We build camera aircraft by hand for small film and survey crews.
They want a Y6 coaxial hexacopter drone (three arms, two rotors on each) with a two-axis mount for an action camera.

1. Volume: 30 a year.
2. Payload: an action camera in its housing, 0.2 kg and 72 mm wide, on a 1/4-20 tripod thread to ISO 1222. It must stay put in a 3 g pull-up and come off without tools.
3. Camera movement: from straight down to at least 20 degrees above the horizon, and level against 25 degrees of bank, at 250 degrees a second. Rotor shake must not show in the picture.
4. Supply: 11.1 V from our stock packs (3 Ah, 225 g, 130 x 38 x 21 mm, XT60 socket). Hover for 0.13 h on no more than 400 W.
5. Full thrust at least 1.6 times the take-off weight.
6. Ready to fly, no more than 3 kg.
7. The rotors must sweep within our 1.1 m launch pads, and the aircraft must stand under a 0.5 m shelf.
8. Loads: 19 N of lift at one arm's end in a gust, and a 5 g landing.
9. Outdoor use in dry weather.
10. The pilot needs radio control, live video, satellite position and compass, and must be able to tell nose from tail in the air.
11. A spare outlet at pack voltage, 3 A, for small payloads.
12. Crews must be able to change a propeller, motor or arm with hand tools and no soldering.

Our shop machines, laser cuts, prints, welds, folds and routs. Outside firms cast, mould, forge, extrude, coat and make circuit boards, and we buy freely from the model trade.

The designer's answer:

**What hover and landing ask for**

The mass budget is 2.3 kg. Metal frame plates could bring it to 2.6 kg, so I size on that: 25.5 N of weight, and 2.6 x 9.81 x 5 = about 128 N at a 5 g landing. In a 3 g pull-up the camera pulls with 6 N.

Hover at 400 W for 0.13 h takes 52 Wh. One stock pack holds 33 Wh, which is too little. Two hold 67 Wh, so the flight uses 78% of them.

**Rotor size against the 400 W**

Counting each coaxial pair as one disc, ideal hover power with 11 inch propellers is 25.5^1.5 / √(2 x 1.2 x 0.183) = 194 W. If half the electrical power reaches the air, that means about 390 W. Ten inch propellers would need about 425 W and miss the limit. At equal speed, 12 inch ones need (12/11)^5 = 1.5 times the torque, or 0.25 N m, which is more than the motor gives.

The motor is a 2216 outrunner of 800 rpm/V, rated at 0.13 N m and 0.19 N m at peak. The propeller takes about 0.09 N m at 5,000 rpm in the hover and 0.16 N m at 6,800 rpm. Thrust rises with speed squared, so full throttle gives 25.5 x (6,800/5,000)² = 47 N. Each shaft runs in two 4 x 9 x 4 bearings.

**Arm length and the clear space inside the rotors**

The rotor axes stand 340 mm from the hub centre. The blades then leave a clear circle of 200 mm radius for the radios hung on the arms. The video antenna reaches 185 mm, so shorter arms would soon bring the tail blades over it. The launch pad would allow 410 mm, but the arm's end would then bend nearly twice as far under the same lift.

The arms are carbon tubes, 16 mm outside with a 1 mm wall. At the outer hub clamp a gust gives 19 x 281 = 5,340 N mm, and on a section modulus of 166 mm³ that is 32 MPa. Roll-wrapped carbon tube bears several hundred. The motor leads run inside and end in an 11 mm wide plug. A 12 mm tube with a 10 mm bore would not let it through.

**Holding tubes without drilling them**

Bonded sockets would be light, but a broken tube would take its sockets with it. I use split clamps, two at each end of a tube, milled from 6061. One half of each pair is tapped, so an arm is fast to the lower hub plate before the upper one goes on. A flat jig sets the rotor axes upright while the bolts are tightened. The price is that only friction stops a tube turning.

**A hub that also cools the controllers**

Two 2 mm plates, 24 mm apart, sandwich the clamps. The six speed controllers lie between them, two in each gap between the arms, on thermal pads. Carbon sheet would be lighter, but 7075 aluminium spreads the controllers' heat better and is similarly stiff. The plates are laser cut, which needs no tooling at thirty a year. Deck, packing and other lightly loaded plates are routed from phenolic laminate.

**Packs and camera on one soft suspension**

The camera mount alone could hang on rubber, but it weighs only about 0.38 kg. I hang the whole landing gear, with packs and camera, from four silicone grommets: about 1.2 kg. On the same grommets that lowers the natural frequency by √(1.2/0.38) = 1.8 times, which isolates better.

It also helps the balance. Two packs of 0.225 kg lie 32 mm behind the hub centre on average, and the 0.2 kg camera hangs 72 mm ahead of it. Both moments are about 14.5 kg mm.

The legs are 2 mm 7075 plates, joined in pairs by bridges, rails, stays and braces. If one leg took the whole 128 N, the 17 mm deep bar at its top would see at most 128 x 84 = 10,750 N mm, or about 110 MPa, and 7075-T6 yields at about 500 MPa. The carbon skids pass through eyes that are open below, so the rubber caps land first and the tube springs 2 mm before it touches. With 32 N on each cap, the skid sees 32 x 98 / 34 = about 92 MPa. If one cap took the whole 128 N, it would see four times that, about 370 MPa, which is to be tested.

**Two camera axes from standard servos**

Each axis has a geared hobby servo on one side and a steel pin in a 4 x 9 x 4 bearing on the other. The servo gives 0.3 N m lasting and 0.8 N m at peak.

- Tilt: the camera's centre lies about 32 mm from the axis, so it needs 0.2 x 9.81 x 0.032 = 0.06 N m, and 0.19 N m at 3 g.
- Roll: with the camera looking down, the hanging mass needs about 0.07 N m at 30 degrees, and the tilt servo's offset adds 0.04 N m.

The servos hold the axes endwise and the pins slide in their bearings, so the two ends don't fight. The servo plate and the bearing side plate have oversize holes and settle by the pins before their screws are tightened. The cradle is bent from 5052, because 7075 would crack at its 2 mm inside radius.

**Current, signals and the compass**

A round board above the hub joins the packs and feeds the controllers through plugs. Full throttle draws about 85 A, or 43 A through each 60 A pack plug, and on fresh packs 100 A for seconds, or 50 A through each. Lamps, video, power module and payload outlet have a fuse each. The satellite receiver and compass stand on a mast, 92 mm above the board and its currents.

Lamp leads cross between the tube and the lower motor plate, which keeps them off the rotor. The servo leads are tied to the front bridge, with slack for the roll. An orange sleeve and a red lamp mark the tail.

**Building and mending**

Each arm is built with its motors on the jig and bolted to the lower plate. The upper plate follows, then the radios on the arms, the board, the deck and the satellite receiver. The landing gear is built aside with the camera mount and lifted between the hangers, where four plugs and screws hold it. Packs, camera and propellers come last. Motors, controllers and packs all unplug.

**Check against the brief**

- Volume of 30: met, with no piece of our own that needs a mould. Not costed.
- Camera: met for strength and removal; whether the hand-tight screw stays put under rotor shake is to be tested. If it works loose the camera would fall, so a hook-and-loop strap that opens by hand ties the housing to the cradle. It runs between the lens and the mode button, which keep it from slipping off, and under the screw's knob. The 72 mm housing sits between cheeks 82 mm apart. A knurled 1/4-20 tripod screw, which stands out 4.5 mm to suit ISO 1222, comes off by hand, and at 3 g the tilt servo holds 0.19 N m and the roll servo at worst 0.33 N m, within its peak.
- Movement: met, with 90 degrees down, 25 up and 30 of bank each way. The camera passes the bridge's screws by about 4 mm, its strap passes the roll bearing's housing by just over 2 mm, and the tilt servo stays 17 mm off the ground.
- Camera speed: 300 degrees a second by the servo's rating; to be tested under load.
- Steady picture: missed by calculation, and to be tested once the grommets are softer. I estimate 55 Hz for the mount fore and aft, and the rotors turn at 83 Hz in the hover. That lets through 1 / ((83/55)² - 1) = 78% of the shake, so the grommets must be softer; how soft has to be worked out against their sag, the 5 g landing and the 1 mm between the front struts and the hub's bolt heads.
- Hover of 0.13 h on 400 W: to be tested. The rotors take about 390 W by calculation, and radios, video and lamps use up most of the rest.
- Thrust: met by calculation, 1.8 times the weight at 2.6 kg; to be tested.
- Mass: met, 2.3 kg in the budget and 2.6 kg on the heavier estimate; to be weighed.
- Size: met, 959 mm across the blade tips and 416 mm high.
- Gust: met on tube stress. The clamps' grip is to be tested.
- 5 g landing: legs hold by calculation, and so do skids when all four caps share the load. Skids on one cap, grommets and glued joints are to be tested.
- Dry weather outdoors: met. Motors and boards are open, so rain is excluded.
- Tail marking: met, by the orange sleeve and the red lamp.
- Radio, video, position and compass: fitted, but not yet shown to work. The satellite disc clears the control aerial by only 10 mm, so reception is to be tested. The compass must be checked for heading error at full throttle; if the board's currents turn it, the mast must be longer.
- Outlet: met, on its own 3 A fuse.
- Repairs: met for propellers, missed in part for the rest. A motor's screws face the tube, so its plate comes off with it, and its plug has to be threaded through the tube. A spare motor needs that plug soldered on in the shop beforehand. Changing an upper motor or an arm also opens tube clamps, which need the flat jig again. For an arm, the landing gear, deck, board and upper hub plate come off first. Each tube must get a bonded key at both ends that fits the clamps and sets its angle without the jig; the play has to be worked out. Spare motors are stocked with their plugs on, and spare tubes with lamp and lead fitted, the tail's with its shrunk sleeve too.

One hazard stays open. Nothing cuts the motors' supply in flight, so the flight controller warns at 3.5 V a cell and lands at 3.3 V. A short in that supply would burn on until someone pulls the pack plugs. I have to ask you whether your crews accept that or want a fuse on each pack; your answer isn't in yet.

The model that follows doesn't yet have the softer grommets or the keyed tubes. Both hold up its release, because your crews need them, and so does your open answer on the pack fuses.

design.py (build123d, millimetres) builds the pieces and their assembly, and ends with product, the parts list, where each made piece names the folder of its shop programs. Its other words: bodies: what moves as one, the first standing still; joins: how the copies of a body hold; joints: a tree, each at 0 in the pose drawn; flexible: thin and springy; cables: drawn only; order: each copy with the way it comes from, and how far; show: about six seconds of the product at work; yearly: how many are made in a year; spec: the ratings, loads, sizes and flows of such a product; drives: what moves each axis; tools: tool points with their payload; balances: it walks, flies, swims or balances. Part 1 of 3:

FILE: design.py
"""Y6 coaxial hexacopter with a two-axis camera mount. The tail arm lies along +x, the nose toward -x, the left side toward -y."""

import math

from build123d import *


def polar(r, angle):
    return r * math.cos(math.radians(angle)), r * math.sin(math.radians(angle))


# Stock and fasteners
PLATE = 2
THIN_PLATE = 1.5
TUBE_WALL = 1
M3, M3_HOLE, M3_CLOSE, M3_PITCH, M3_WASHER = 3, 3.4, 3.2, 0.5, 0.5
WIDE_WASHER_D, WIDE_WASHER_T = 9, 0.8  # ISO 7093 M3
M2, M2_HOLE, M2_PITCH = 2, 2.4, 0.4
M5, M5_PITCH = 5, 0.8
TAP_DEEP, TAP_DRILL_DEEP = 7.5, 9  # blind M3 holes in the ends of spacers
GLUE_PLAY = 0.1  # of a glued round seat, on its diameter
EDGE = 0.3  # chamfer of turned ends
CUT_PLAY = 0.3  # of a tube, spigot or tang in a cut hole
PILOT_PLAY = 0.2  # of a turned pilot in a cut hole
BEARING_PLAY = 0.03  # of the pivots' bearings: the outer ring is bonded in, the pin slides in by hand
STRETCH = 0.3  # by which sleeves, caps and grommets are smaller than their tubes
PLUG_GRIP = 0.04  # of plugs in their sockets

# Arms
ARM_ANGLES = (0, 120, 240)  # tail, right, left
ARM_Z = 236
REACH = 340  # hub centre to rotor axis
ARM_D, ARM_START, ARM_LENGTH = 16, 18, 340
ARM_MOUTH = 0.5  # deburred where the leads leave
CLAMP_W, CLAMP_H, CLAMP_T = 29, 24, 6  # a pair of halves
CLAMP_SPLIT = 0.5  # stays open, so that the bolts squeeze the tube
CLAMP_BOLTS = 22
CLAMP_THREAD = 6  # in the half under the nuts: the bolts shut a pair before the second plate goes on their ends
ROOT_CLAMPS = (22, 56)
END_CLAMPS = (REACH - 15, REACH + 15)
SENDER_CLAMPS = (106, 149)
MOTOR_PLATE_L, MOTOR_PLATE_D = 38, 35
SLEEVE_START, SLEEVE_LENGTH, SLEEVE_D = 227, 82, 17.4
LAMP_W, LAMP_T, LAMP_PITCH = 6, 0.5, 16
LAMP_LEAD_D = 1.6
LAMP_LEAD_Z = -(ARM_D + LAMP_LEAD_D) / 2  # against the tube's underside
FRONT_LAMP, TAIL_LAMP = (148, 160), (160, 64)  # start and length
FRONT_TIES, TAIL_TIE = (70, 151, 296), 164
TIE_W, TIE_T = 2.5, 1

# Motor, 2216 class
MOTOR_D, MOTOR_H, MOTOR_BASE_H = 27.8, 30, 4
MOTOR_HOLES = [polar(r, a) for r, a in ((8, 45), (9.5, 135), (8, 225), (9.5, 315))]  # the 16 x 19 M3 cross
STATOR_D, STATOR_BORE, STATOR_Z, STATOR_H = 22, 10.4, 7.5, 16
TEETH, TOOTH_W, POLES, AIR_GAP = 12, 1.5, 14, 0.3
BELL_Z, BELL_BORE, CAP_Z = 5, 25.8, 26.5
SHAFT_D, SHAFT_PILOT = 4, 3
BEARING_D, BEARING_W = 9, 4  # 684: 4 x 9 x 4
RACE_R, RACE_W = 2.5, 1.6  # the inner ring's track, in which the balls keep the rings together
MOTOR_BEARINGS = (1.5, 21)
LEAD_Z, LEAD_PITCH = 2.5, 2
LEAD_RISE = 3  # of the phase leads in the tube, above or below its axis

# Propeller, 11 x 5, and its adapter
ADAPTER_D, ADAPTER_H, ADAPTER_SCREW_R, ADAPTER_FLOOR, ADAPTER_POCKET = 16, 9, 5, 5, 4.2
ADAPTER_SCREWS = [polar(ADAPTER_SCREW_R, a) for a in range(0, 360, 90)]
PILOT_BORE = SHAFT_D + 0.02
STUD_H, STUD_CHAMFER, STUD_RELIEF, STUD_RELIEF_D = 19, 0.6, 2, 3.8
PROP_HUB_D, PROP_HUB_H, PROP_BORE = 16, 8, 8
RING_D, RING_BORE, RING_H = PROP_BORE - 0.04, 5.1, 7
WASHER_D, WASHER_HOLE, WASHER_T, WASHER_CHAMFER = 13, 5.2, 2.5, 1.2
BLADE = [(5, 11, 5, 14, 0), (13, 15, 4.2, 27, 0.6), (22, 23, 3.4, 33, 1.6), (32, 28, 3, 31, 2.4), (54, 25.5, 2.6, 21, 2.8), (80, 20.5, 2.1, 14, 3),
         (105, 15, 1.6, 11, 3), (125, 10.5, 1.2, 9, 3), (139.5, 6, 0.8, 8, 3)]  # radius, chord, thickness, angle, rise
AEROFOIL = [(0.5, 0, 0), (0.42, 0.42, -0.3), (0.2, 0.68, -0.32), (-0.15, 0.52, -0.14), (-0.5, 0.06, -0.06)]  # along the chord, back, face
BLADE_ANGLES = (94, 35, 92, 164, 33, 89)

# Hub and deck
HUB_D, HUB_HOLE = 124, 26
TAB_W, NOSE_X, TAIL_X = 24, -80, 85
LOWER_Z = ARM_Z - CLAMP_H / 2 - PLATE  # underside of the lower plate
HUB_TOP = ARM_Z + CLAMP_H / 2 + PLATE
BAY_ANGLES = (60, 180, 300)  # the speed controllers' bays between the arms
ESC_R, ESC_W, ESC_L, ESC_T, ESC_PAD = 46, 20, 36, 8, 1
ESC_SHIFT, ESC_HANDS = 5, (1, 1, 1, -1, -1, -1)  # each lies off its bay's middle, away from the hangers' screws; upper and lower of each bay
MR30, MR30_NOSE, MR30_PITCH = (11, 5.3, 10), (9.6, 3.9, 5), 3.5  # three-pole motor plugs: width, thickness and length of a half
MR30_R, MR30_Z = 60.5, (CLAMP_H - MR30[0]) / 2  # the sockets are bonded on edge to the plates, in the bays' mouths
TIE_SLOT = 2.4
POST_SQUARE = 45  # the 45 mm pattern of flight controllers
POSTS = (10, 18, 20)
POST_STUD, POST_AF = 8, 5.5  # studs and holes are equally long
POST_PLACES = [(x * POST_SQUARE / 2, y * POST_SQUARE / 2) for x, y in ((-1, 1), (1, 1), (1, -1), (-1, -1))]
BOARD_D, BOARD_T, BOARD_HOLE = 90, 1.6, 12
BOARD_Z = HUB_TOP + POSTS[0]
BOARD_TOP = BOARD_Z + BOARD_T
DECK_W = 53
DECK_Z = BOARD_TOP + POSTS[1]
COVER_Z = DECK_Z + THIN_PLATE + POSTS[2]
TAPE = 1  # double-sided foam
PILOT_L, PILOT_W, PILOT_H, PILOT_X = 45, 32, 18, 2  # flight controller
SIGNAL_PLUG, SIGNAL_SEAT, SIGNAL_PITCH = (7.8, 2.5, 14), 6, 3  # three-pin servo plugs, keyed by two cut corners
FRONT_SOCKETS, REAR_SOCKETS = ([SIGNAL_PITCH * (k - (count - 1) / 2) for k in range(count)] for count in (4, 10))
MODULE_L, MODULE_W, MODULE_H, MODULE_X = 22, 24, 13, 73  # power module
MAST_D, MAST_LENGTH, MAST_SEAT = 6, 88, 10
MAST_AT, MAST_LUG = (66, 11), 12  # on a lug of the upper plate, along and across the right arm
FOOT_AF, FOOT_H, FOOT_THREAD = 8, 23, 9
HEAD_D, HEAD_T, HEAD_BOSS, HEAD_SEAT = 24, 2, 9, 8
GPS_D, GPS_H = 46, 9
AERIAL_D, AERIAL_LENGTH, SOCKET_D, SOCKET_H, SOCKET_SEAT = 4, 104, 6, 15, 6
AERIAL_INLET_D, AERIAL_INLET_H = 1.8, 10  # through one wall, from the tube's foot, facing the nose: the receiver's aerial goes in here and up the bore
AERIAL_WIRE_D, AERIAL_WIRE_BEND, AERIAL_WIRE_TOP = 1, 3.3, AERIAL_LENGTH - 4
EYE, EYE_X, EYE_Z, EYE_LENS_D, EYE_LENS_L, EYE_SCREWS = 22, -75, 265, 15, 25, 8.5  # nose camera: a cube with its front at EYE_X
EYE_HOLE = EYE_LENS_D + 0.5
BRACKET_L, BRACKET_R, BRACKET_SCREWS = 14, 2, (-68, 6.5)
RECEIVER_L, RECEIVER_W, RECEIVER_H, RECEIVER_R, RECEIVER_STRAP_R = 54, 20, 12, 145, 135
SENDER_L, SENDER_W, SENDER_H, SENDER_X, SENDER_PAD = 56, 24, 9, 120, 4  # video transmitter
SENDER_STRAP_X = 126
SENDER_Z = LOWER_Z - SENDER_PAD - SENDER_H / 2
SMA_D, SMA_PITCH, SMA_L = 6.35, 0.706, 7  # SMA jack, 1/4-36
ANTENNA_X, ANTENNA_Z = 168, 130
STRAP_W, STRAP_T = 14, 1.2

# Rails and landing gear
RAIL_D, RAIL_Y, RAIL_Z = 10, 30, 210  # 10 mm payload rails at 60 mm centres
HANGER_D, HANGER_T, HANGER_BORE = 20, 5, 14
HANGER_TAB_W, HANGER_TABS = 4, 14  # two tabs clock a hanger in the hub plate
SPIGOT_L = PLATE - 0.2  # tabs and spigots end short of a plate's far face
GROMMET_D, GROMMET_LIP = 16.5, 2
RAIL_SPIGOT, RAIL_TAP, RAIL_DRILL = 6, 10, 12  # a rail stands between the bridges, and a plug through each grommet clamps strut and bridge to it
RAIL_PLUG_D, RAIL_PLUG_T, RAIL_PLUG_LEAD, GROMMET_SQUEEZE = 14, 1.5, 1, 0.3
RAIL_PLUG_L = HANGER_T + 2 * GROMMET_LIP - GROMMET_SQUEEZE
GEAR_X, BRACE_L, SPACER_D = 5, 55, 6
FRONT_X, REAR_X = GEAR_X - BRACE_L / 2, GEAR_X + BRACE_L / 2  # the legs' inner faces
HANGER_X = (FRONT_X - PLATE - GROMMET_LIP - HANGER_T / 2, REAR_X + PLATE + GROMMET_LIP + HANGER_T / 2)
RAIL_LENGTH = BRACE_L - 2 * PLATE
STAY_D, STAY_Z = 8, 151  # two stays under the rails close the bridges into a frame
SKID_D, SKID_Y, SKID_Z, SKID_LENGTH = 8, 124, 6, 250
CAP_L, CAP_END = 15, 3
FOOT_Z = 3  # the struts' eyes are open below, so that the caps land first and the skids spring
LEG_TOP, LEG_ROOT, LEG_BAR = 218, 10, 201
LEG_OUTER, LEG_INNER = ((109, 128), (54, LEG_TOP)), ((88, 119), (40, LEG_BAR))  # knee and top of each edge
LEG_BOLTS = ((17, 210), (44, 209))
BRACES = ((116, 69), (98, 125))
BRIDGE_W, BRIDGE_NECK, BRIDGE_FOOT = 102, 74, STAY_Z - 7
WINDOW_W, WINDOW_H, WINDOW_Z = 44, 40, 180  # in the front bridge
TRAY_W, TRAY_WINDOW, TRAY_WINDOWS = 124, (40, 22), 56  # the rear bridge is the packs' tray
LEAD_TIE_Y, LEAD_TIE_Z, LEAD_TIE_ROOM = -(BRIDGE_NECK + WINDOW_W) / 4, 174, 3.6  # the servos' leads are tied to the bridge's left side
PACK_T, PACK_L, PACK_H, PACK_Z, PACK_PAD = 21, 130, 38, 179, 3
PACK_PAD_L, PACK_PAD_W = 120, 30  # hook-and-loop tape
PACK_X = (REAR_X - PLATE - PACK_PAD - PACK_T / 2, REAR_X + PLATE + PACK_PAD + PACK_T / 2)
PACK_SLEEVE, PACK_STRAP_W, PACK_STRAP_Y = 0.5, 20, 25
XT60, XT60_NOSE, XT60_POLE = (16, 8, 17), (13.4, 5.6, 7), 3.6  # width, thickness and length of a half
XT60_L = XT60[2]
XT60_AT, XT60_LEAN = (46, 72, 234), 43  # the mated pairs, one each side
OUTLET_AT, OUTLET_TURN, OUTLET_L = (78, 0, 306), 250, 10  # a free XT60 socket for payload, on a fuse of its own
OUTLET_D, OUTLET_CORE, OUTLET_ROOT, OUTLET_Z = 2.2, 1.25, 74, 269
BALANCE_AT, BALANCE_LEAN = (91, 0, 293), 15  # the yellow pack's charging plug, which stays free in flight

# Camera mount
ROLL_Z, TILT_X, TILT_Z = 110, -58, 83
ROLL_RANGE, TILT_RANGE = (-30, 30), (-90, 25)
SERVO_L, SERVO_W, SERVO_UP, SERVO_DOWN, SERVO_AXIS = 40.4, 20, 10, 26.7, 10.1  # standard servo; heights from the ears' underside
SERVO_EARS, SERVO_EAR_T, SERVO_HOLES, SERVO_EAR_HOLE = 54.5, 2.5, (49.5, 10), 4.4
SERVO_MID = SERVO_AXIS - SERVO_L / 2
CASE_SCREWS = [(SERVO_MID + x * (SERVO_L / 2 - 3), y * (SERVO_W / 2 - 3)) for x in (-1, 1) for y in (-1, 1)]
CASE_SCREW_D, CASE_SCREW_H = 3.6, 1
SERVO_SCREWS = [(SERVO_MID + x * SERVO_HOLES[0] / 2, y * SERVO_HOLES[1] / 2) for x in (-1, 1) for y in (-1, 1)]
SPLINE_D, HORN_D, HORN_T, HORN_TOP, HORN_R = 5.9, 20, 3, 16.5, 7  # 25-tooth spline, disc horn with four M3 on a 14 mm circle
HORN_SCREWS = [polar(HORN_R, a) for a in range(45, 360, 90)]
HORN_HOLE = 6.5
ROLL_GAP, TILT_GAP = 8, 6  # from the turning plate to the plate that carries the bearing
ROLL_FLOAT, TILT_FLOAT = 1.5, 1  # the servos hold the axes endwise, and the pins slide so far each way in their bearings
JOURNAL_D = SHAFT_D - BEARING_PLAY
PIVOT_FLANGE, PIVOT_D, PIVOT_RECESS = 3, HORN_HOLE - PILOT_PLAY, (6, 1.8)  # roll pin; the recess takes the horn's screw
CUP_D, CUP_BORE, CUP_DEEP = 23, HORN_D + 0.05, 1.5  # it is centred on the horn's rim
ROLL_BEARING = PIVOT_FLANGE + PLATE + ROLL_GAP + PLATE  # along the roll pin, from the horn's face
PIVOT_SHOULDER, PIVOT_L = ROLL_BEARING - ROLL_FLOAT, ROLL_BEARING + BEARING_W + ROLL_FLOAT
TILT_BEARING = TILT_GAP + PLATE  # along the tilt pin, from the cheek's outer face
TILT_GROOVE = TILT_BEARING + BEARING_W + TILT_FLOAT
TILT_PIN_L = TILT_GROOVE + 2
TILT_PIN_AF, TILT_PIN_COLLAR, TILT_PIN_SHOULDER, TILT_PIN_SPIGOT, TILT_PIN_TAP, TILT_PIN_DRILL = 8, 4, 5.4, 5, 6, 7.5
CLIP_D, CLIP_GROOVE, CLIP_T, GROOVE_W = 7, 3.2, 0.6, 0.7  # DIN 6799 3.2
DRIVER_HOLE = 5  # in the cradle's right cheek, in line with each of the horn's screws
FLOAT_HOLE = 5  # the servo plate and the bearing side plate find their places by the pins before their screws are tightened
HOUSING_D, HOUSING_T, HOUSING_SPIGOT, HOUSING_LIP, HOUSING_R = 25, 4, 12, 7.6, 9.5
HOUSING_SCREWS = [polar(HOUSING_R, a) for a in (90, 210, 330)]
ROLL_X = FRONT_X + PLATE + ROLL_GAP  # front face of the roll frame
HORN_X = ROLL_X + PLATE + PIVOT_FLANGE
ROLL_SERVO_X = HORN_X + HORN_TOP
SERVO_PLATE_X = ROLL_SERVO_X - SERVO_EAR_T - PLATE
SERVO_SPACER_L = round(SERVO_PLATE_X - FRONT_X - PLATE)
SERVO_SPACER_D = 8  # its end covers the servo plate's oversize hole wherever the plate settles
SERVO_SPACERS = [(y, z) for y in (-18, 18) for z in (131, 151)]
FRAME_W, FRAME_H, FRAME_Z, FRAME_L = 164, 24, 80, 30
FRAME_SPACER_Y, FRAME_SPACER_Z = 76, 73  # below the driver's way to the corner blocks
CRADLE_W, CRADLE_FLOOR, CRADLE_X, CHEEK_R, CRADLE_BEND = 86, 64, (-82, -46), 12, 2
SERVO_ARM_Y = -CRADLE_W / 2 - HORN_TOP + SERVO_EAR_T + PLATE  # inner faces of the side arms
IDLE_ARM_Y = CRADLE_W / 2 + TILT_GAP
TANG_H, BLOCK, BLOCK_SCREWS, BLOCK_TAP, BLOCK_DRILL = 14, 8, 7, 5.5, 7
BLOCK_X, BLOCK_Y = ROLL_X + PLATE + FRAME_L / 2, (SERVO_ARM_Y + BLOCK / 2, IDLE_ARM_Y - BLOCK / 2)
CAMERA_X, CAMERA_Z, CAMERA_L, CAMERA_W, CAMERA_H, DOOR_T = -72, 86, 30, 72, 53, 7
LENS_Y, LENS_Z, LENS_D = -14, 30, 36
TRIPOD_D, TRIPOD_PITCH, TRIPOD_HOLE = 6.35, 1.27, 6.6  # 1/4-20 tripod thread
TRIPOD_REACH, TRIPOD_SOCKET = 4.5, 5.5  # ISO 1222: how far the screw stands out, and the socket's least depth
KNOB_D, KNOB_H = 18, 5
CAMERA_STRAP_W, CAMERA_STRAP_Y = 8, 9  # between the lens and the mode button, which keep it in place

# Wire pads and plugs on the distribution board
XT30, XT30_NOSE, XT30_POLE = (10, 5.2, 10), (8.8, 3.9, 6), 2.5  # a speed controller's supply plug
XT30_ANGLES, XT30_PAD_R = (60, 84, 210, 150, 300, 276), 37  # its socket on the board's rim, as the controllers are counted
OUTLET_PADS = [(32 + x, 24 + y) for x, y in (polar(-2.4, 60), polar(2.4, 60))]  # plus and minus
PACK_PADS = ((38, 4.5), (35, 13.5))  # plus and minus, on each side of the tail
PACK_WIRE, PIGTAIL_TOP = 3.4, BOARD_TOP + 14
PACK_HOLE, XT30_HOLE, OUTLET_HOLE = 3.75, 1.9, 1.6
FEEDS = {"power module": (40, 328), "video": (40, 317), "servo rail": (39.5, 114)}  # radius and angle
LAMP_FEEDS = [(40.5, angle) for angle in (180, 169, 191)]  # tail, right, left

UP = (Align.CENTER, Align.CENTER, Align.MIN)
DOWN = (Align.CENTER, Align.CENTER, Align.MAX)
ALONG_X = (0, 90, 0)


def corners_at(sketch, test):
    return sketch.vertices().filter_by(lambda v: test(v.X, v.Y))


# Arms

def make_tube(d, length, wall=TUBE_WALL):
    with BuildPart() as tube:
        with BuildSketch(Plane.YZ):
            Circle(d / 2)
            Circle(d / 2 - wall, mode=Mode.SUBTRACT)
        extrude(amount=length)
    return tube.part


def make_arm_tube():
    with BuildPart() as tube:
        add(make_tube(ARM_D, ARM_LENGTH))
        chamfer(tube.edges().filter_by(GeomType.CIRCLE).group_by(SortBy.RADIUS)[0], ARM_MOUTH)
    return tube.part


def make_sleeve():
    """Shrunk over the tail lamp's lead, which it holds to the tube's underside"""
    with BuildPart() as sleeve:
        with BuildSketch(Plane.YZ):
            Circle(SLEEVE_D / 2)
            with Locations((0, LAMP_LEAD_Z)):
                Circle((LAMP_LEAD_D + SLEEVE_D - ARM_D) / 2)
                Circle(LAMP_LEAD_D / 2, mode=Mode.SUBTRACT)
                Rectangle(LAMP_LEAD_D, LAMP_LEAD_D, align=(Align.CENTER, Align.MIN), mode=Mode.SUBTRACT)
            Circle((ARM_D - STRETCH) / 2, mode=Mode.SUBTRACT)
        extrude(amount=SLEEVE_LENGTH)
    return sleeve.part


def make_clamp_half(tapped=False):
    with BuildPart() as clamp:
        with BuildSketch(Plane.YZ) as outline:
            with Locations((0, CLAMP_SPLIT / 2)):
                Rectangle(CLAMP_W, (CLAMP_H - CLAMP_SPLIT) / 2, align=(Align.CENTER, Align.MIN))
            fillet(outline.vertices(), 0.8)
            Circle(ARM_D / 2, mode=Mode.SUBTRACT)
        extrude(amount=CLAMP_T / 2, both=True)
        with GridLocations(0, CLAMP_BOLTS, 1, 2):
            Cylinder(M3 / 2, CLAMP_H / 2, align=UP, mode=Mode.SUBTRACT)
            Cylinder(M3_HOLE / 2, CLAMP_H / 2 - CLAMP_THREAD * tapped, align=UP, mode=Mode.SUBTRACT)
    return clamp.part


def make_tapped_clamp():
    return make_clamp_half(tapped=True)


def make_motor_plate():
    with BuildPart() as plate:
        with BuildSketch():
            RectangleRounded(MOTOR_PLATE_L, CLAMP_W + 1, 4)
            Circle(MOTOR_PLATE_D / 2)
            Circle(4, mode=Mode.SUBTRACT)  # room for the shaft's end
            with Locations(*MOTOR_HOLES):
                Circle(M3_HOLE / 2, mode=Mode.SUBTRACT)
            with GridLocations(END_CLAMPS[1] - END_CLAMPS[0], CLAMP_BOLTS, 2, 2):
                Circle(M3_HOLE / 2, mode=Mode.SUBTRACT)
        extrude(amount=PLATE)
    return plate.part


def make_lamp_strip(length):
    with BuildPart() as strip:
        with BuildSketch(Plane.YZ):
            Circle(ARM_D / 2 + LAMP_T)
            Circle(ARM_D / 2, mode=Mode.SUBTRACT)
            Rectangle(LAMP_W, ARM_D, align=(Align.CENTER, Align.MAX), mode=Mode.INTERSECT)
        extrude(amount=length)
        with Locations((length / 2, 0, -ARM_D / 2 - 0.1)), GridLocations(LAMP_PITCH, 0, length // LAMP_PITCH, 1):
            Box(3.5, 2.8, 1.8, align=DOWN)
    return strip.part


def make_arm_tie():
    r = (ARM_D + LAMP_T) / 2
    with BuildPart() as tie:
        with Locations((0, 0, -LAMP_T / 2)):
            Cylinder(r + TIE_T, TIE_W, rotation=ALONG_X)
            with Locations((0, 0, -r)):
                Box(4.5, 4.5, 3.5, align=DOWN)
            Cylinder(r, 2 * TIE_W, rotation=ALONG_X, mode=Mode.SUBTRACT)
    return tie.part


# Motor and propeller

def make_motor_base():
    top = MOTOR_BEARINGS[1] + BEARING_W
    with BuildPart() as base:
        Cylinder(MOTOR_D / 2 - 0.2, MOTOR_BASE_H, align=UP)
        chamfer(base.edges().group_by(Axis.Z)[0], 1)
        with PolarLocations(11.5, 4):
            Cylinder(4, MOTOR_BASE_H, align=UP, mode=Mode.SUBTRACT)  # air inlets; the leads leave by one
        Cylinder(STATOR_BORE / 2, top, align=UP)
        Cylinder(HOUSING_LIP / 2, top, align=UP, mode=Mode.SUBTRACT)
        Cylinder(BEARING_D / 2, MOTOR_BEARINGS[0] + BEARING_W, align=UP, mode=Mode.SUBTRACT)
        with Locations((0, 0, MOTOR_BEARINGS[1])):
            Cylinder(BEARING_D / 2, BEARING_W, align=UP, mode=Mode.SUBTRACT)
        with Locations(*MOTOR_HOLES):
            Cylinder(M3 / 2, MOTOR_BASE_H, align=UP, mode=Mode.SUBTRACT)
    return base.part


def make_motor_stator():
    with BuildPart() as stator:
        with BuildSketch(Plane.XY.offset(STATOR_Z)):
            Circle(STATOR_D / 2)
            Circle(STATOR_D / 2 - 0.8, mode=Mode.SUBTRACT)
            with PolarLocations(STATOR_D / 2, TEETH, 180 / TEETH):
                Rectangle(3, 1.3, mode=Mode.SUBTRACT)  # slot mouths between the pole shoes
            with PolarLocations(8, TEETH):
                Rectangle(5, TOOTH_W)
            Circle(STATOR_BORE / 2 + 1)
            Circle(STATOR_BORE / 2, mode=Mode.SUBTRACT)
        extrude(amount=STATOR_H)
    return stator.part


def make_motor_winding():
    overhang = 2  # of the coils, past each end of the stack
    with BuildPart() as winding:
        with BuildSketch(Plane.XY.offset(STATOR_Z - overhang)):
            with PolarLocations(8.2, TEETH):
                Trapezoid(4.5, 3.4, 77, rotation=90)
        extrude(amount=STATOR_H + 2 * overhang)
        with Locations((0, 0, STATOR_Z)), PolarLocations(8, TEETH):
            Box(5, TOOTH_W, STATOR_H, align=UP, mode=Mode.SUBTRACT)
        with BuildSketch(Plane.XY.offset(STATOR_Z - overhang - 0.7)):
            Circle(9.5)
            Circle(7, mode=Mode.SUBTRACT)
        extrude(amount=1)  # links between the coils
        with Locations((9, 0, LEAD_Z - 1)):
            Box(1.6, 4, 3.5, align=UP)
        with Locations((11, 0, LEAD_Z)):
            Box(4, 3 * LEAD_PITCH, 2)  # the three leads' ends
    return winding.part


def make_motor_magnets():
    with BuildPart() as magnets:
        with BuildSketch(Plane.XY.offset(STATOR_Z - 1)):
            Circle(BELL_BORE / 2)
            Circle(STATOR_D / 2 + AIR_GAP, mode=Mode.SUBTRACT)
        extrude(amount=STATOR_H + 1)
        with Locations((0, 0, STATOR_Z)), PolarLocations(12, POLES):
            Box(3, 1, STATOR_H, align=UP, mode=Mode.SUBTRACT)  # fourteen magnets stand on their retaining ring
    return magnets.part


def make_motor_bell():
    with BuildPart() as bell:
        with Locations((0, 0, BELL_Z)):
            Cylinder(MOTOR_D / 2, CAP_Z - BELL_Z, align=UP)
            Cylinder(BELL_BORE / 2, CAP_Z - BELL_Z, align=UP, mode=Mode.SUBTRACT)
    return bell.part


def make_motor_cap():
    with BuildPart() as cap:
        with Locations((0, 0, CAP_Z)):
            Cylinder(MOTOR_D / 2, MOTOR_H - CAP_Z, align=UP)
        chamfer(cap.edges().group_by(Axis.Z)[-1], 1.2)
        with Locations((0, 0, CAP_Z)):
            Cylinder(2.8, CAP_Z - MOTOR_BEARINGS[1] - BEARING_W, align=DOWN)  # bears on the inner ring
        with BuildSketch(Plane.XY.offset(CAP_Z)):
            for start in range(0, 360, 72):
                SlotArc(CenterArc((0, 0), 10.2, start, 30, mode=Mode.PRIVATE), 3.6)  # vents between five spokes
            with Locations(*ADAPTER_SCREWS):
                Circle(M2 / 2)
        extrude(amount=MOTOR_H - CAP_Z, mode=Mode.SUBTRACT)
        Cylinder(SHAFT_D / 2, MOTOR_H, align=UP, mode=Mode.SUBTRACT)
    return cap.part


def make_motor_shaft():
    with BuildPart() as shaft:
        Cylinder(SHAFT_D / 2, MOTOR_H + SHAFT_PILOT, align=UP)
        chamfer(shaft.edges().filter_by(GeomType.CIRCLE), EDGE)
        with Locations((0, 0, MOTOR_BEARINGS[0])):
            Cylinder(SHAFT_D / 2, 0.65, align=DOWN, mode=Mode.SUBTRACT)
            Cylinder(1.6, 0.65, align=DOWN)  # groove for a DIN 6799 3.2 clip
    return shaft.part


def make_motor_clip():
    with BuildPart() as clip:
        with BuildSketch(Plane.XY.offset(MOTOR_BEARINGS[0])):
            Circle(3.3)
            Circle(1.6, mode=Mode.SUBTRACT)
            Rectangle(4, 2.7, align=(Align.MIN, Align.CENTER), mode=Mode.SUBTRACT)
        extrude(amount=-0.6)
    return clip.part


def make_inner_ring():
    with BuildPart() as ring:
        Cylinder(2.8, BEARING_W, align=UP)
        with Locations((0, 0, BEARING_W / 2)):
            Cylinder(2.8, RACE_W, mode=Mode.SUBTRACT)
            Cylinder(RACE_R, RACE_W)
        Cylinder(SHAFT_D / 2, BEARING_W, align=UP, mode=Mode.SUBTRACT)
    return ring.part


def make_outer_ring():
    with BuildPart() as ring:
        Cylinder(BEARING_D / 2, BEARING_W, align=UP)
        Cylinder(HOUSING_LIP / 2, BEARING_W, align=UP, mode=Mode.SUBTRACT)
        with Locations((0, 0, EDGE)):
            Cylinder(HOUSING_LIP / 2, BEARING_W - 2 * EDGE, align=UP)  # balls and shields
        Cylinder(2.85, BEARING_W, align=UP, mode=Mode.SUBTRACT)
        with Locations((0, 0, BEARING_W / 2)):
            Cylinder(2.85, RACE_W - 0.1)
            Cylinder(RACE_R + 0.05, RACE_W, mode=Mode.SUBTRACT)
    return ring.part


def make_prop_adapter():
    with BuildPart() as adapter:
        Cylinder(ADAPTER_D / 2, ADAPTER_H, align=UP)
        chamfer(adapter.edges().filter_by(GeomType.CIRCLE), EDGE)
        Cylinder(M5 / 2, ADAPTER_H + STUD_H, align=UP)
        chamfer(adapter.edges().group_by(Axis.Z)[-1], STUD_CHAMFER)
        with Locations((0, 0, ADAPTER_H + RING_H - STUD_RELIEF)):
            Cylinder(M5 / 2, STUD_RELIEF, align=UP, mode=Mode.SUBTRACT)
            Cylinder(STUD_RELIEF_D / 2, STUD_RELIEF, align=UP)  # the thread's run-out
        Cylinder(PILOT_BORE / 2, SHAFT_PILOT + 1, align=UP, mode=Mode.SUBTRACT)  # centres on the motor's shaft
        Cone(PILOT_BORE / 2 + EDGE, PILOT_BORE / 2, EDGE, align=UP, mode=Mode.SUBTRACT)
        with Locations(*ADAPTER_SCREWS):
            Cylinder(M2_HOLE / 2, ADAPTER_H, align=UP, mode=Mode.SUBTRACT)
            with Locations((0, 0, ADAPTER_FLOOR)):
                Cylinder(ADAPTER_POCKET / 2, ADAPTER_H - ADAPTER_FLOOR, align=UP, mode=Mode.SUBTRACT)
    return adapter.part


def make_centring_ring():
    with BuildPart() as ring:
        Cylinder(RING_D / 2, RING_H, align=UP)
        chamfer(ring.edges().filter_by(GeomType.CIRCLE), EDGE)
        Cylinder(RING_BORE / 2, RING_H, align=UP, mode=Mode.SUBTRACT)
    return ring.part


def make_prop_washer():
    with BuildPart() as washer:
        Cylinder(WASHER_D / 2, WASHER_T, align=UP)
        chamfer(washer.edges().group_by(Axis.Z)[-1], WASHER_CHAMFER)
        Cylinder(WASHER_HOLE / 2, WASHER_T, align=UP, mode=Mode.SUBTRACT)
    return washer.part


def make_propeller(hand):
    """hand 1 turns anticlockwise seen from above, -1 clockwise; both lift upward."""
    with BuildPart() as blade:
        for radius, chord, thickness, angle, rise in BLADE:
            with BuildSketch(Plane.YZ.offset(radius)):
                with BuildLine():
                    place = Pos(0, rise) * Rot(0, 0, hand * angle)
                    back = [(place * Pos(hand * u * chord, top * thickness)).position for u, top, _ in AEROFOIL]
                    face = [(place * Pos(hand * u * chord, low * thickness)).position for u, _, low in AEROFOIL]
                    Spline(back)
                    Spline(face)
                    Line(back[-1], face[-1])
                make_face()
        loft()
    with BuildPart() as propeller:
        Cylinder(PROP_HUB_D / 2, PROP_HUB_H)
        with PolarLocations(0, 2):
            add(blade.part)
        Cylinder(PROP_BORE / 2, PROP_HUB_H, mode=Mode.SUBTRACT)
    return propeller.part


# Hub

def hub_sketch(hands):
    """What both hub plates have: bolt holes, the wire hole and slots for the speed controllers' ties."""
    with BuildSketch() as hub:
        Circle(HUB_D / 2)
        Circle(HUB_HOLE / 2, mode=Mode.SUBTRACT)
        with PolarLocations(0, len(ARM_ANGLES)), Locations(*[(r, y * CLAMP_BOLTS / 2) for r in ROOT_CLAMPS for y in (-1, 1)]):
            Circle(M3_HOLE / 2, mode=Mode.SUBTRACT)
        for bay, hand in zip(BAY_ANGLES, hands):
            with Locations(Rot(0, 0, bay) * Pos(ESC_R, hand * ESC_SHIFT)), GridLocations(ESC_W + TIE_SLOT, 0, 2, 1):
                SlotCenterToCenter(TIE_W + 0.5, TIE_SLOT, rotation=90, mode=Mode.SUBTRACT)
    return hub.sketch


def make_lower_hub_plate():
    with BuildPart() as plate:
        with BuildSketch():
            add(hub_sketch(ESC_HANDS[1::2]))
            with Locations(*[(x, y) for x in HANGER_X for y in (-RAIL_Y, RAIL_Y)]):
                Circle(M3_HOLE / 2, mode=Mode.SUBTRACT)
                with GridLocations(0, HANGER_TABS, 1, 2):
                    RectangleRounded(HANGER_T + CUT_PLAY, HANGER_TAB_W + CUT_PLAY, CUT_PLAY, mode=Mode.SUBTRACT)
        extrude(amount=PLATE)
    return plate.part


def make_upper_hub_plate():
    with BuildPart() as plate:
        with BuildSketch() as outline:
            add(hub_sketch(ESC_HANDS[::2]))
            for tip in (NOSE_X, TAIL_X):
                root = math.copysign(HUB_D / 2 - 2, tip)
                with Locations(((tip + root) / 2, 0)):
                    Rectangle(abs(tip - root), TAB_W)
            fillet(corners_at(outline, lambda x, y: abs(abs(y) - TAB_W / 2) < 0.01 and abs(x) > HUB_D / 2 - 2), 2)
            with Locations(Rot(0, 0, ARM_ANGLES[1]) * Pos(MAST_AT)):
                Circle(MAST_LUG / 2)
                Rectangle(MAST_LUG / 2 + 1, MAST_LUG, align=(Align.MAX, Align.CENTER))
                Circle(M3_HOLE / 2, mode=Mode.SUBTRACT)
            with PolarLocations(41, len(ARM_ANGLES)):
                SlotOverall(16, 8, mode=Mode.SUBTRACT)
            for start in [bay + off for bay in BAY_ANGLES for off in (-36, 22)]:
                SlotArc(CenterArc((0, 0), 50, start, 14, mode=Mode.PRIVATE), 10, mode=Mode.SUBTRACT)
            with Locations(*POST_PLACES, *[(BRACKET_SCREWS[0], y * BRACKET_SCREWS[1]) for y in (-1, 1)]):
                Circle(M3_HOLE / 2, mode=Mode.SUBTRACT)
        extrude(amount=PLATE)
    return plate.part


def make_deck_plate():
    with BuildPart() as plate:
        with BuildSketch():
            RectangleRounded(DECK_W, DECK_W, 4)
            with Locations(*POST_PLACES):
                Circle(M3_HOLE / 2, mode=Mode.SUBTRACT)
        extrude(amount=THIN_PLATE)
    return plate.part


def make_distribution_board():
    with BuildPart() as board:
        with BuildSketch():
            Circle(BOARD_D / 2)
            Circle(BOARD_HOLE / 2, mode=Mode.SUBTRACT)
            with Locations(*POST_PLACES):
                Circle(M3_CLOSE / 2, mode=Mode.SUBTRACT)
            with Locations(*[(x, side * y) for x, y in PACK_PADS for side in (-1, 1)]):
                Circle(PACK_HOLE / 2, mode=Mode.SUBTRACT)
            with Locations(*[Rot(0, 0, angle) * Pos(XT30_PAD_R, side * XT30_POLE) for angle in XT30_ANGLES for side in (-1, 1)]):
                Circle(XT30_HOLE / 2, mode=Mode.SUBTRACT)
            with Locations(*OUTLET_PADS):
                Circle(OUTLET_HOLE / 2, mode=Mode.SUBTRACT)
        extrude(amount=BOARD_T)
    return board.part


def make_post(length, stud=True):
    with BuildPart() as post:
        with BuildSketch():
            RegularPolygon(POST_AF / 2, 6, major_radius=False)
        extrude(amount=length)
        with Locations((0, 0, length)):
            Cylinder(M3 / 2, POST_STUD, align=UP if stud else DOWN, mode=Mode.ADD if stud else Mode.SUBTRACT)
        Cylinder(M3 / 2, POST_STUD, align=UP, mode=Mode.SUBTRACT)
    return post.part


def make_pad(length, width, thickness):
    with BuildPart() as pad:
        with BuildSketch():
            RectangleRounded(length, width, 2)
        extrude(amount=thickness)
    return pad.part


def make_controller_pad():
    return make_pad(ESC_W - 2, ESC_L - 4, ESC_PAD)


def make_deck_pad():
    return make_pad(16, 16, TAPE)


def make_sender_pad():
    return make_pad(32, SENDER_W - 2, SENDER_PAD)


def make_pack_pad():
    return make_pad(PACK_PAD_L, PACK_PAD_W, PACK_PAD)


def make_wrapped(length, width, height, radius):
    """A board or pack in heat-shrink sleeve."""
    with BuildPart() as unit:
        Box(length, width, height)
        fillet(unit.edges(), radius)
    return unit.part


def make_speed_controller():
    return make_wrapped(ESC_W, ESC_L, ESC_T, 1.5)


def make_controller_tie():
    height = PLATE + ESC_PAD + ESC_T
    with BuildPart() as tie:
        with BuildSketch(Plane.XZ):
            with Locations((0, height / 2)):
                RectangleRounded(ESC_W + 2 * TIE_T, height + 2 * TIE_T, 1.5)
                Rectangle(ESC_W, height, mode=Mode.SUBTRACT)
        extrude(amount=TIE_W / 2, both=True)
        with Locations((-6, 0, 0)):
            Box(4.5, 4.5, 3.5, align=DOWN)
    return tie.part


def signal_plug_sketch(under=0):
    with BuildSketch() as section:
        Rectangle(SIGNAL_PLUG[0] - under, SIGNAL_PLUG[1] - under)
        chamfer(section.vertices().group_by(Axis.Y)[-1], 0.6)
    return section.sketch


def signal_sockets():
    """The floors of the flight controller's sockets, front row first, with z pointing out."""
    return [Plane((end * (PILOT_L / 2 - SIGNAL_SEAT), y, PILOT_H / 2), (0, 0, 1), (end, 0, 0)) for end, row in ((-1, FRONT_SOCKETS), (1, REAR_SOCKETS)) for y in row]


def make_signal_plug():
    with BuildPart() as plug:
        extrude(signal_plug_sketch(), SIGNAL_PLUG[2])
    return plug.part


def make_flight_controller():
    with BuildPart() as case:
        Box(PILOT_L, PILOT_W, PILOT_H, align=UP)
        fillet(case.edges().filter_by(Axis.Z), 1)
        chamfer(case.edges().group_by(Axis.Z)[-1], 0.6)
        with BuildSketch(*signal_sockets()):
            add(signal_plug_sketch(PLUG_GRIP))
        extrude(amount=SIGNAL_SEAT, mode=Mode.SUBTRACT)
    return case.part


def make_power_module():
    return make_wrapped(MODULE_L, MODULE_W, MODULE_H, 3)


def make_receiver():
    with BuildPart() as receiver:
        with BuildSketch(Plane.XZ):
            Trapezoid(RECEIVER_L, RECEIVER_H, 60)  # the sleeve draws in at the ends
        extrude(amount=RECEIVER_W / 2, both=True)
        fillet(receiver.edges(), 2)
    return receiver.part


def make_strap(bundle, breadth):
    """A hook-and-loop strap, drawn tight round the outline of a bundle."""
    with BuildPart() as strap:
        with BuildSketch(Plane.YZ):
            add(bundle)
            offset(amount=STRAP_T)
            add(bundle, mode=Mode.SUBTRACT)
        extrude(amount=breadth / 2, both=True)
    return strap.part


def make_receiver_strap():
    r, w, top = ARM_D / 2, RECEIVER_W / 2, ARM_D / 2 + RECEIVER_H
    with BuildSketch() as bundle:
        with BuildLine():
            Polyline(polar(r, -15), (w, r), (w, top), (-w, top), (-w, r), polar(r, 195))
            ThreePointArc(polar(r, 195), (0, -r), polar(r, -15))
        make_face()
        fillet(bundle.vertices().group_by(Axis.Y)[-1], 2)
    return make_strap(bundle.sketch, STRAP_W)


def make_sender_strap():
    right = [(SENDER_W / 2, -SENDER_PAD - SENDER_H), (CLAMP_W / 2 + 0.5, 0), (CLAMP_W / 2 + 0.5, PLATE)]
    with BuildSketch() as bundle:
        Polygon(*right, *[(-y, z) for y, z in right[::-1]], align=None)
    return make_strap(bundle.sketch, STRAP_W)


def make_pack_strap():
    with BuildSketch() as bundle:
        RectangleRounded(PACK_X[1] - PACK_X[0] + PACK_T, PACK_H, 3)
    return make_strap(bundle.sketch, PACK_STRAP_W)


def socket_bore(height, seat, thread, tube):
    """An M3 thread from below, and a glued seat for a tube from above."""
    with BuildPart() as bore:
        Cylinder(M3 / 2, thread, align=UP)
        Cylinder((M3 - M3_PITCH) / 2, height, align=UP)
        with Locations((0, 0, height)):
            Cylinder((tube + GLUE_PLAY) / 2, seat, align=DOWN)
    return bore.part


def make_mast_foot():
    with BuildPart() as foot:
        with BuildSketch():
            RegularPolygon(FOOT_AF / 2, 6, major_radius=False)
        extrude(amount=FOOT_H)
        add(socket_bore(FOOT_H, MAST_SEAT, FOOT_THREAD, MAST_D), mode=Mode.SUBTRACT)
    return foot.part


def make_aerial_socket():
    with BuildPart() as socket:
        Cylinder(SOCKET_D / 2, SOCKET_H, align=UP)
        chamfer(socket.edges().filter_by(GeomType.CIRCLE), EDGE)
        add(socket_bore(SOCKET_H, SOCKET_SEAT, POST_STUD, AERIAL_D), mode=Mode.SUBTRACT)
    return socket.part


def make_mast():
    return make_tube(MAST_D, MAST_LENGTH)


def make_aerial_tube():
    with BuildPart() as tube:
        add(make_tube(AERIAL_D, AERIAL_LENGTH))
        with Locations((AERIAL_LENGTH - AERIAL_INLET_H, 0, 0)):
            Cylinder(AERIAL_INLET_D / 2, AERIAL_D / 2, align=DOWN, mode=Mode.SUBTRACT)
    return tube.part


def make_mast_head():
    with BuildPart() as head:
        Cylinder(HEAD_D / 2, HEAD_T, align=UP)
        Cylinder(HEAD_BOSS / 2, HEAD_SEAT, align=DOWN)
        chamfer(head.edges().group_by(Axis.Z)[0], EDGE)
        Cylinder((MAST_D + GLUE_PLAY) / 2, HEAD_SEAT, align=DOWN, mode=Mode.SUBTRACT)
    return head.part


def make_gps():
    with BuildPart() as disc:
        Cylinder(GPS_D / 2, GPS_H, align=UP)
        fillet(disc.edges().group_by(Axis.Z)[-1], 4)
        chamfer(disc.edges().group_by(Axis.Z)[0], 1.5)
    return disc.part


def make_nose_bracket():
    rise = EYE_Z - HUB_TOP
    with BuildPart() as bracket:
        with BuildSketch(Plane.XZ) as section:
            with BuildLine():
                t = THIN_PLATE
                Polyline((-t, 0), (BRACKET_L, 0), (BRACKET_L, t), (0, t), (0, rise + TAB_W / 2), (-t, rise + TAB_W / 2), close=True)
            make_face()
            fillet(corners_at(section, lambda x, z: x < -0.01 and z < 0.01), 2 * t)
            fillet(corners_at(section, lambda x, z: abs(x) < 0.01 and abs(z - t) < 0.01), t)
        extrude(amount=TAB_W / 2, both=True)
        fillet(bracket.edges().filter_by(Axis.X).group_by(Axis.Z)[-1] + bracket.edges().filter_by(Axis.Z).group_by(Axis.X)[-1], BRACKET_R)
        with Locations((0, 0, rise)):
            Cylinder(EYE_HOLE / 2, 4 * t, rotation=ALONG_X, mode=Mode.SUBTRACT)
            with Locations((0, -EYE_SCREWS, EYE_SCREWS), (0, EYE_SCREWS, EYE_SCREWS)):
                Cylinder(M2_HOLE / 2, 4 * t, rotation=ALONG_X, mode=Mode.SUBTRACT)
        with Locations((BRACKET_SCREWS[0] - EYE_X, 0)), GridLocations(0, 2 * BRACKET_SCREWS[1], 1, 2):
            Cylinder(M3_HOLE / 2, t, align=UP, mode=Mode.SUBTRACT)
    return bracket.part


def make_nose_camera():
    with BuildPart() as camera:
        Box(EYE, EYE, EYE, align=(Align.MIN, Align.CENTER, Align.CENTER))
        fillet(camera.edges().filter_by(Axis.X), 1.5)
        with BuildSketch(Plane.XY):
            r, front = EYE_LENS_D / 2, -EYE_LENS_L
            Polygon((0, 0), (0, r - 1), (-8, r - 1), (-8, r), (front + 1, r), (front, r - 1), (front, r - 2), (front + 1.5, r - 3), (front + 1.5, 0), align=None)
        revolve(axis=Axis.X)
        with Locations((0, -EYE_SCREWS, EYE_SCREWS), (0, EYE_SCREWS, EYE_SCREWS)):
            Cylinder(M2 / 2, 11, rotation=ALONG_X, mode=Mode.SUBTRACT)
    return camera.part


def make_sender_plate():
    span = SENDER_CLAMPS[1] - SENDER_CLAMPS[0]
    with BuildPart() as plate:
        with BuildSketch():
            RectangleRounded(span + 9, CLAMP_W + 1, 4)
            with GridLocations(span, CLAMP_BOLTS, 2, 2):
                Circle(M3_HOLE / 2, mode=Mode.SUBTRACT)
        extrude(amount=PLATE)
    return plate.part


def make_video_transmitter():
    with BuildPart() as sender:
        Box(SENDER_L, SENDER_W, SENDER_H)
        fillet(sender.edges().filter_by(Axis.X), 1.5)
    return sender.part


def make_sma_jack():
    with BuildPart() as jack:
        Box(7, 7, 1.6, align=UP)
        Cylinder(SMA_D / 2, SMA_L, align=UP)
    return jack.part


def make_antenna_plug():
    run = ANTENNA_X - SENDER_X - SENDER_L / 2 - 2
    with BuildPart() as plug:
        with BuildSketch(Plane.YZ.offset(-run)):
            RegularPolygon(4, 6, major_radius=False)
        extrude(amount=8)
        with BuildSketch(Plane.YZ):
            Circle(2.8)
        extrude(amount=8 - run)
        Box(7, 7, 7)
        Cylinder(2.8, 18, align=DOWN)
        with BuildSketch(Plane.YZ.offset(-run)):
            Circle(SMA_D / 2)
        extrude(amount=SMA_L - 2, mode=Mode.SUBTRACT)
    return plug.part


def make_antenna_stem():
    with BuildPart() as stem:
        Cylinder(1.8, SENDER_Z - 18 - ANTENNA_Z - 26, align=DOWN)
    return stem.part


def make_antenna_dome():
    with BuildPart() as dome:
        with BuildSketch(Plane.XZ) as section:
            Polygon((0, 0), (9, 0), (11, 7), (17, 9), (17, 15), (3, 18), (2.5, 26), (0, 26), align=None)
            fillet(corners_at(section, lambda r, z: r > 8), 1.5)
        revolve()
    return dome.part


# Rails and landing gear

def make_rail_hanger():
    top = LOWER_Z - RAIL_Z
    with BuildPart() as hanger:
        with BuildSketch(Plane.YZ):
            Circle(HANGER_D / 2)
            Rectangle(HANGER_D, top, align=(Align.CENTER, Align.MIN))
            with Locations((0, top)), GridLocations(HANGER_TABS, 0, 2, 1):
                RectangleRounded(HANGER_TAB_W, 2 * SPIGOT_L, 0.8)
            Circle(HANGER_BORE / 2, mode=Mode.SUBTRACT)
        extrude(amount=HANGER_T / 2, both=True)
        Cylinder(M3 / 2, top, align=UP, mode=Mode.SUBTRACT)
    return hanger.part


def make_grommet():
    with BuildPart() as grommet:
        with GridLocations(HANGER_T + GROMMET_LIP, 0, 2, 1):
            Cylinder(GROMMET_D / 2, GROMMET_LIP, rotation=ALONG_X)
        fillet(grommet.edges().filter_by(GeomType.CIRCLE), 0.6)
        Cylinder(HANGER_BORE / 2, HANGER_T, rotation=ALONG_X)
        Cylinder((RAIL_D - STRETCH) / 2, HANGER_T + 2 * GROMMET_LIP, rotation=ALONG_X, mode=Mode.SUBTRACT)
    return grommet.part


def tapped_ends(low, high, thread, drill):
    """A blind M3 hole in each end of a bar that stands along z."""
    with BuildPart() as holes:
        with Locations(Pos(0, 0, low), Location((0, 0, high), (180, 0, 0))):
            Cylinder(M3 / 2, thread, align=UP)
            Cylinder((M3 - M3_PITCH) / 2, drill, align=UP)
    return holes.part


def make_rail():
    with BuildPart() as rail:
        Cylinder(RAIL_D / 2, RAIL_LENGTH, align=UP)
        with Locations((0, 0, RAIL_LENGTH / 2)):
            Cylinder(RAIL_SPIGOT / 2, RAIL_LENGTH + 2 * SPIGOT_L)
        ends = rail.edges().group_by(Axis.Z)
        chamfer(ends[0] + ends[-1], EDGE)
        add(tapped_ends(-SPIGOT_L, RAIL_LENGTH + SPIGOT_L, RAIL_TAP, RAIL_DRILL), mode=Mode.SUBTRACT)
    return rail.part


def make_rail_plug():
    """Its nose lies on z = 0, against the strut."""
    with BuildPart() as plug:
        Cylinder(RAIL_D / 2, RAIL_PLUG_L, align=UP)
        chamfer(plug.edges().group_by(Axis.Z)[0], RAIL_PLUG_LEAD)
        with Locations((0, 0, RAIL_PLUG_L)):
            Cylinder(RAIL_PLUG_D / 2, RAIL_PLUG_T, align=UP)
        chamfer(plug.edges().group_by(Axis.Z)[-1], EDGE)
        Cylinder(M3_CLOSE / 2, RAIL_PLUG_L + RAIL_PLUG_T, align=UP, mode=Mode.SUBTRACT)
    return plug.part


def make_stay():
    with BuildPart() as stay:
        Cylinder(STAY_D / 2, RAIL_LENGTH, align=UP)
        chamfer(stay.edges().filter_by(GeomType.CIRCLE), EDGE)
        add(tapped_ends(0, RAIL_LENGTH, TAP_DEEP, TAP_DRILL_DEEP), mode=Mode.SUBTRACT)
    return stay.part


def make_leg():
    """Drawn as it stands: x out from the middle, y up from the ground."""
    with BuildPart() as leg:
        with BuildSketch() as outline:
            with BuildLine():
                inner, outer = (SKID_Y - SKID_Z, SKID_Z), (SKID_Y + SKID_Z, SKID_Z)
                ThreePointArc(inner, (SKID_Y, 0), outer)
                ThreePointArc(outer, *LEG_OUTER)
                Polyline(LEG_OUTER[1], (LEG_ROOT, LEG_TOP), (LEG_ROOT, LEG_BAR), LEG_INNER[1])
                ThreePointArc(inner, *LEG_INNER)
            make_face()
            fillet(corners_at(outline, lambda y, z: z > LEG_BAR - 1), 5)
            with Locations((SKID_Y, SKID_Z)):
                Circle((SKID_D + CUT_PLAY) / 2, mode=Mode.SUBTRACT)
            with Locations((SKID_Y, 0)):
                Rectangle(2 * SKID_D, 2 * FOOT_Z, mode=Mode.SUBTRACT)
            with Locations((RAIL_Y, RAIL_Z), *LEG_BOLTS, *BRACES):
                Circle(M3_HOLE / 2, mode=Mode.SUBTRACT)
        extrude(amount=PLATE)
    return leg.part


def bridge_sketch(flank):
    """The bar that ties two legs together; flank gives the right edge of what hangs from it, downward."""
    right = [(BRIDGE_W / 2, LEG_TOP - 1), (BRIDGE_W / 2, LEG_BAR), *flank]
    with BuildSketch() as bridge:
        Polygon(*[(-y, z) for y, z in right], *right[::-1], align=None)
        fillet(bridge.vertices(), 4)
        with GridLocations(2 * RAIL_Y, 0, 2, 1), Locations((0, RAIL_Z)):
            Circle((RAIL_SPIGOT + PILOT_PLAY) / 2, mode=Mode.SUBTRACT)
        with Locations(*[(side * y, z) for y, z in (*LEG_BOLTS, (RAIL_Y, STAY_Z)) for side in (-1, 1)]):
            Circle(M3_HOLE / 2, mode=Mode.SUBTRACT)
    return bridge.sketch


def housing_holes():
    with BuildSketch() as holes:
        Circle((HOUSING_SPIGOT + CUT_PLAY) / 2)
        with Locations(*HOUSING_SCREWS):
            Circle(M3_HOLE / 2)
    return holes.sketch

def make_front_bridge():
    with BuildPart() as bridge:
        with BuildSketch():
            add(bridge_sketch([(BRIDGE_NECK / 2, 186), (BRIDGE_NECK / 2, BRIDGE_FOOT), (24, 125), (13, ROLL_Z - 14)]))
            with Locations((0, WINDOW_Z)):
                RectangleRounded(WINDOW_W, WINDOW_H, 8, mode=Mode.SUBTRACT)
            with Locations((0, ROLL_Z)):
                add(housing_holes(), mode=Mode.SUBTRACT)
            with Locations(*SERVO_SPACERS):
                Circle(M3_HOLE / 2, mode=Mode.SUBTRACT)
        extrude(amount=PLATE)
    return bridge.part


def make_lead_tie():
    room = (PLATE + LEAD_TIE_ROOM, (BRIDGE_NECK - WINDOW_W) / 2)
    with BuildPart() as tie:
        with BuildSketch():
            RectangleRounded(*(size + 2 * TIE_T for size in room), 1.5)
            Rectangle(*room, mode=Mode.SUBTRACT)
        extrude(amount=TIE_W / 2, both=True)
        with Locations((room[0] / 2, 0)):
            Box(3.5, 4.5, 4.5, align=(Align.MIN, Align.CENTER, Align.CENTER))
    return tie.part


def make_rear_bridge():
    top, bottom = PACK_Z + PACK_H / 2, PACK_Z - PACK_H / 2
    with BuildPart() as bridge:
        with BuildSketch():
            add(bridge_sketch([(TRAY_W / 2, top - 4), (TRAY_W / 2, bottom + 1), (BRIDGE_NECK / 2, BRIDGE_FOOT)]))
            with Locations((0, PACK_Z)):
                with GridLocations(2 * PACK_STRAP_Y, PACK_H + 3, 2, 2):
                    SlotCenterToCenter(PACK_STRAP_W, 3, mode=Mode.SUBTRACT)
                with GridLocations(TRAY_WINDOWS, 0, 2, 1):
                    RectangleRounded(*TRAY_WINDOW, 6, mode=Mode.SUBTRACT)
        extrude(amount=PLATE)
    return bridge.part


def make_pack_plate():
    """Fills the room between the rear struts, so that the yellow pack lies on one flat face"""
    with BuildPart() as plate:
        with BuildSketch() as outline:
            with Locations((0, PACK_Z)):
                Rectangle(TRAY_W, PACK_H - 4)
            with BuildSketch(mode=Mode.PRIVATE) as strut:
                with BuildLine():
                    ThreePointArc((SKID_Y - SKID_Z, SKID_Z), *LEG_INNER)
                    Polyline(LEG_INNER[1], (SKID_Y, LEG_BAR), (SKID_Y - SKID_Z, SKID_Z))
                make_face()
            with Locations((-1, 0)):
                add(strut.sketch, mode=Mode.SUBTRACT)
            mirror(about=Plane.YZ, mode=Mode.INTERSECT)
            fillet(outline.vertices(), 3)
        extrude(amount=PLATE)
    return plate.part


def make_spacer(length, d=SPACER_D):
    with BuildPart() as spacer:
        Cylinder(d / 2, length, align=UP)
        chamfer(spacer.edges().filter_by(GeomType.CIRCLE), 0.2)
        Cylinder(M3 / 2, length, align=UP, mode=Mode.SUBTRACT)
    return spacer.part


def make_leg_brace():
    return make_spacer(BRACE_L)


def make_frame_spacer():
    return make_spacer(FRAME_L)


def make_servo_spacer():
    return make_spacer(SERVO_SPACER_L, SERVO_SPACER_D)


def make_skid():
    return make_tube(SKID_D, SKID_LENGTH)


def make_skid_cap():
    with BuildPart() as cap:
        with Locations((0, 0, CAP_END)):
            Cylinder(SKID_Z, CAP_L, align=DOWN)
        fillet(cap.edges().filter_by(GeomType.CIRCLE), 1.2)
        Cylinder((SKID_D - STRETCH) / 2, CAP_L, align=DOWN, mode=Mode.SUBTRACT)
    return cap.part


def make_pack_cells():
    return make_wrapped(*(size - 2 * PACK_SLEEVE for size in (PACK_T, PACK_L, PACK_H)), 3 - PACK_SLEEVE)


def make_pack_sleeve():
    with BuildPart() as sleeve:
        add(make_wrapped(PACK_T, PACK_L, PACK_H, 3))
        add(make_pack_cells(), mode=Mode.SUBTRACT)
        with BuildSketch(Plane.XZ):
            SlotOverall(PACK_H - 9, PACK_T - 7, rotation=90)  # its open ends
        extrude(amount=PACK_L, both=True, mode=Mode.SUBTRACT)
    return sleeve.part


def make_connector(size, nose, shroud):
    """Half of an XT60, XT30 or MR30 pair, from the mating face back to the leads: the socket's nose goes into the plug's shroud."""
    width, thickness, length = size
    with BuildPart() as half:
        with BuildSketch() as section:
            Rectangle(width, thickness)
            chamfer(section.vertices().group_by(Axis.X)[0], thickness / 5)  # keyed by two cut corners, on the side of the minus pole
        extrude(amount=length)
        with Locations((0, 0, length / 2)), GridLocations(0, thickness, 1, 2):
            Box(width / 2, thickness / 10, 0.6 * length, mode=Mode.SUBTRACT)  # finger grips
        with BuildSketch():
            SlotOverall(*(across - shroud * PLUG_GRIP for across in nose[:2]))
        extrude(amount=nose[2] * (1 if shroud else -1), mode=Mode.SUBTRACT if shroud else Mode.ADD)
    return half.part


def make_supply_socket():
    """An XT30 socket that lies on the board, with its two legs bent down into it."""
    legs = BOARD_D / 2 - XT30_PAD_R
    with BuildPart() as socket:
        add(make_connector((*XT30[:2], legs + 1), XT30_NOSE, False))
        with Locations((0, XT30[1] / 2, legs)), GridLocations(2 * XT30_POLE, 0, 2, 1):
            Cylinder((XT30_HOLE - 0.3) / 2, 2 * BOARD_T + 1, rotation=(90, 0, 0))
    return socket.part


def xt60_place(side):
    return Location((XT60_AT[0], side * XT60_AT[1], XT60_AT[2]), (0, XT60_LEAN, 0))


def make_wire(d, *corners):
    """A stiff lead, bent to three diameters at its corners."""
    with BuildPart() as wire:
        with BuildLine():
            FilletPolyline(*corners, radius=3 * d)
        with BuildSketch(Plane(corners[0], z_dir=Vector(corners[1]) - Vector(corners[0]))):
            Circle(d / 2)
        sweep()
    return wire.part


def make_pigtail(side, pole):
    """Pole 0 (plus) or 1 of an XT60 plug's leads, from the plug to its hole in the board."""
    start, (x, y) = xt60_place(side) * Pos((XT60_POLE, -XT60_POLE)[pole], 0, XT60_L), PACK_PADS[pole]
    return make_wire(PACK_WIRE, start.position, (start * Pos(0, 0, 13)).position, (x + 16, side * (y + 22), PIGTAIL_TOP), (x, side * y, PIGTAIL_TOP), (x, side * y, BOARD_Z))


def outlet_place():
    return Location(OUTLET_AT, (0, 0, OUTLET_TURN))


def make_outlet_lead(pole):
    """Pole 0 (plus) or 1 of the outlet's leads, from its hole in the board over the power module and up into the socket."""
    (x, y), end = OUTLET_PADS[pole], (outlet_place() * Pos((XT60_POLE, -XT60_POLE)[pole], 0, 0)).position
    root = end + (OUTLET_ROOT - OUTLET_AT[0], 0, OUTLET_Z - OUTLET_AT[2])
    with BuildPart() as wire:
        add(make_wire(OUTLET_D, (x, y, BOARD_TOP), (x, y, OUTLET_Z), root, end - (0, 0, 8), end))
        with Locations((x, y, BOARD_TOP)):
            Cylinder(OUTLET_CORE / 2, BOARD_T, align=DOWN)
    return wire.part


def make_balance_plug():
    with BuildPart() as plug:
        Box(5.7, 12.4, 8, align=UP)  # JST XH, four ways
        with Locations((0, 0, 8)), GridLocations(0, 2.5, 1, 4):
            Box(1.5, 1.5, 4, mode=Mode.SUBTRACT)
    return plug.part


# Camera mount

def make_servo_case():
    with BuildPart() as case:
        with Locations((SERVO_MID, 0, -SERVO_DOWN)):
            Box(SERVO_L, SERVO_W, SERVO_UP + SERVO_DOWN, align=UP)
        fillet(case.edges().filter_by(Axis.Z), 1.5)
        for seam in (5, -18):
            with BuildSketch(Plane.XY.offset(seam)), Locations((SERVO_MID, 0)):
                Rectangle(SERVO_L, SERVO_W)
                RectangleRounded(SERVO_L - 0.6, SERVO_W - 0.6, 1.5, mode=Mode.SUBTRACT)
            extrude(amount=0.3, mode=Mode.SUBTRACT)
        with BuildSketch():
            with Locations((SERVO_MID, 0)):
                RectangleRounded(SERVO_EARS, SERVO_W - 2, 1.5)
            with Locations(*SERVO_SCREWS):
                Circle(SERVO_EAR_HOLE / 2, mode=Mode.SUBTRACT)
        extrude(amount=SERVO_EAR_T)
        with Locations((0, 0, SERVO_UP)):
            Cylinder(6.5, 1.6, align=UP)
            with Locations((-8, 0)):
                Cylinder(5, 1.6, align=UP)
            Cylinder(SPLINE_D / 2 + 0.05, 6, mode=Mode.SUBTRACT)
        with Locations((0, 0, -SERVO_DOWN)), Locations(*CASE_SCREWS):
            Cylinder(CASE_SCREW_D / 2, CASE_SCREW_H, align=UP, mode=Mode.SUBTRACT)
    return case.part


def make_case_screw():
    """The head of one of the four screws that hold a servo's case shut."""
    with BuildPart() as head:
        Cylinder(CASE_SCREW_D / 2, CASE_SCREW_H, align=UP)
        chamfer(head.edges().group_by(Axis.Z)[0], EDGE)
        with PolarLocations(0, 2, angular_range=180):
            Box(2, 0.5, 0.6, align=UP, mode=Mode.SUBTRACT)
    return head.part
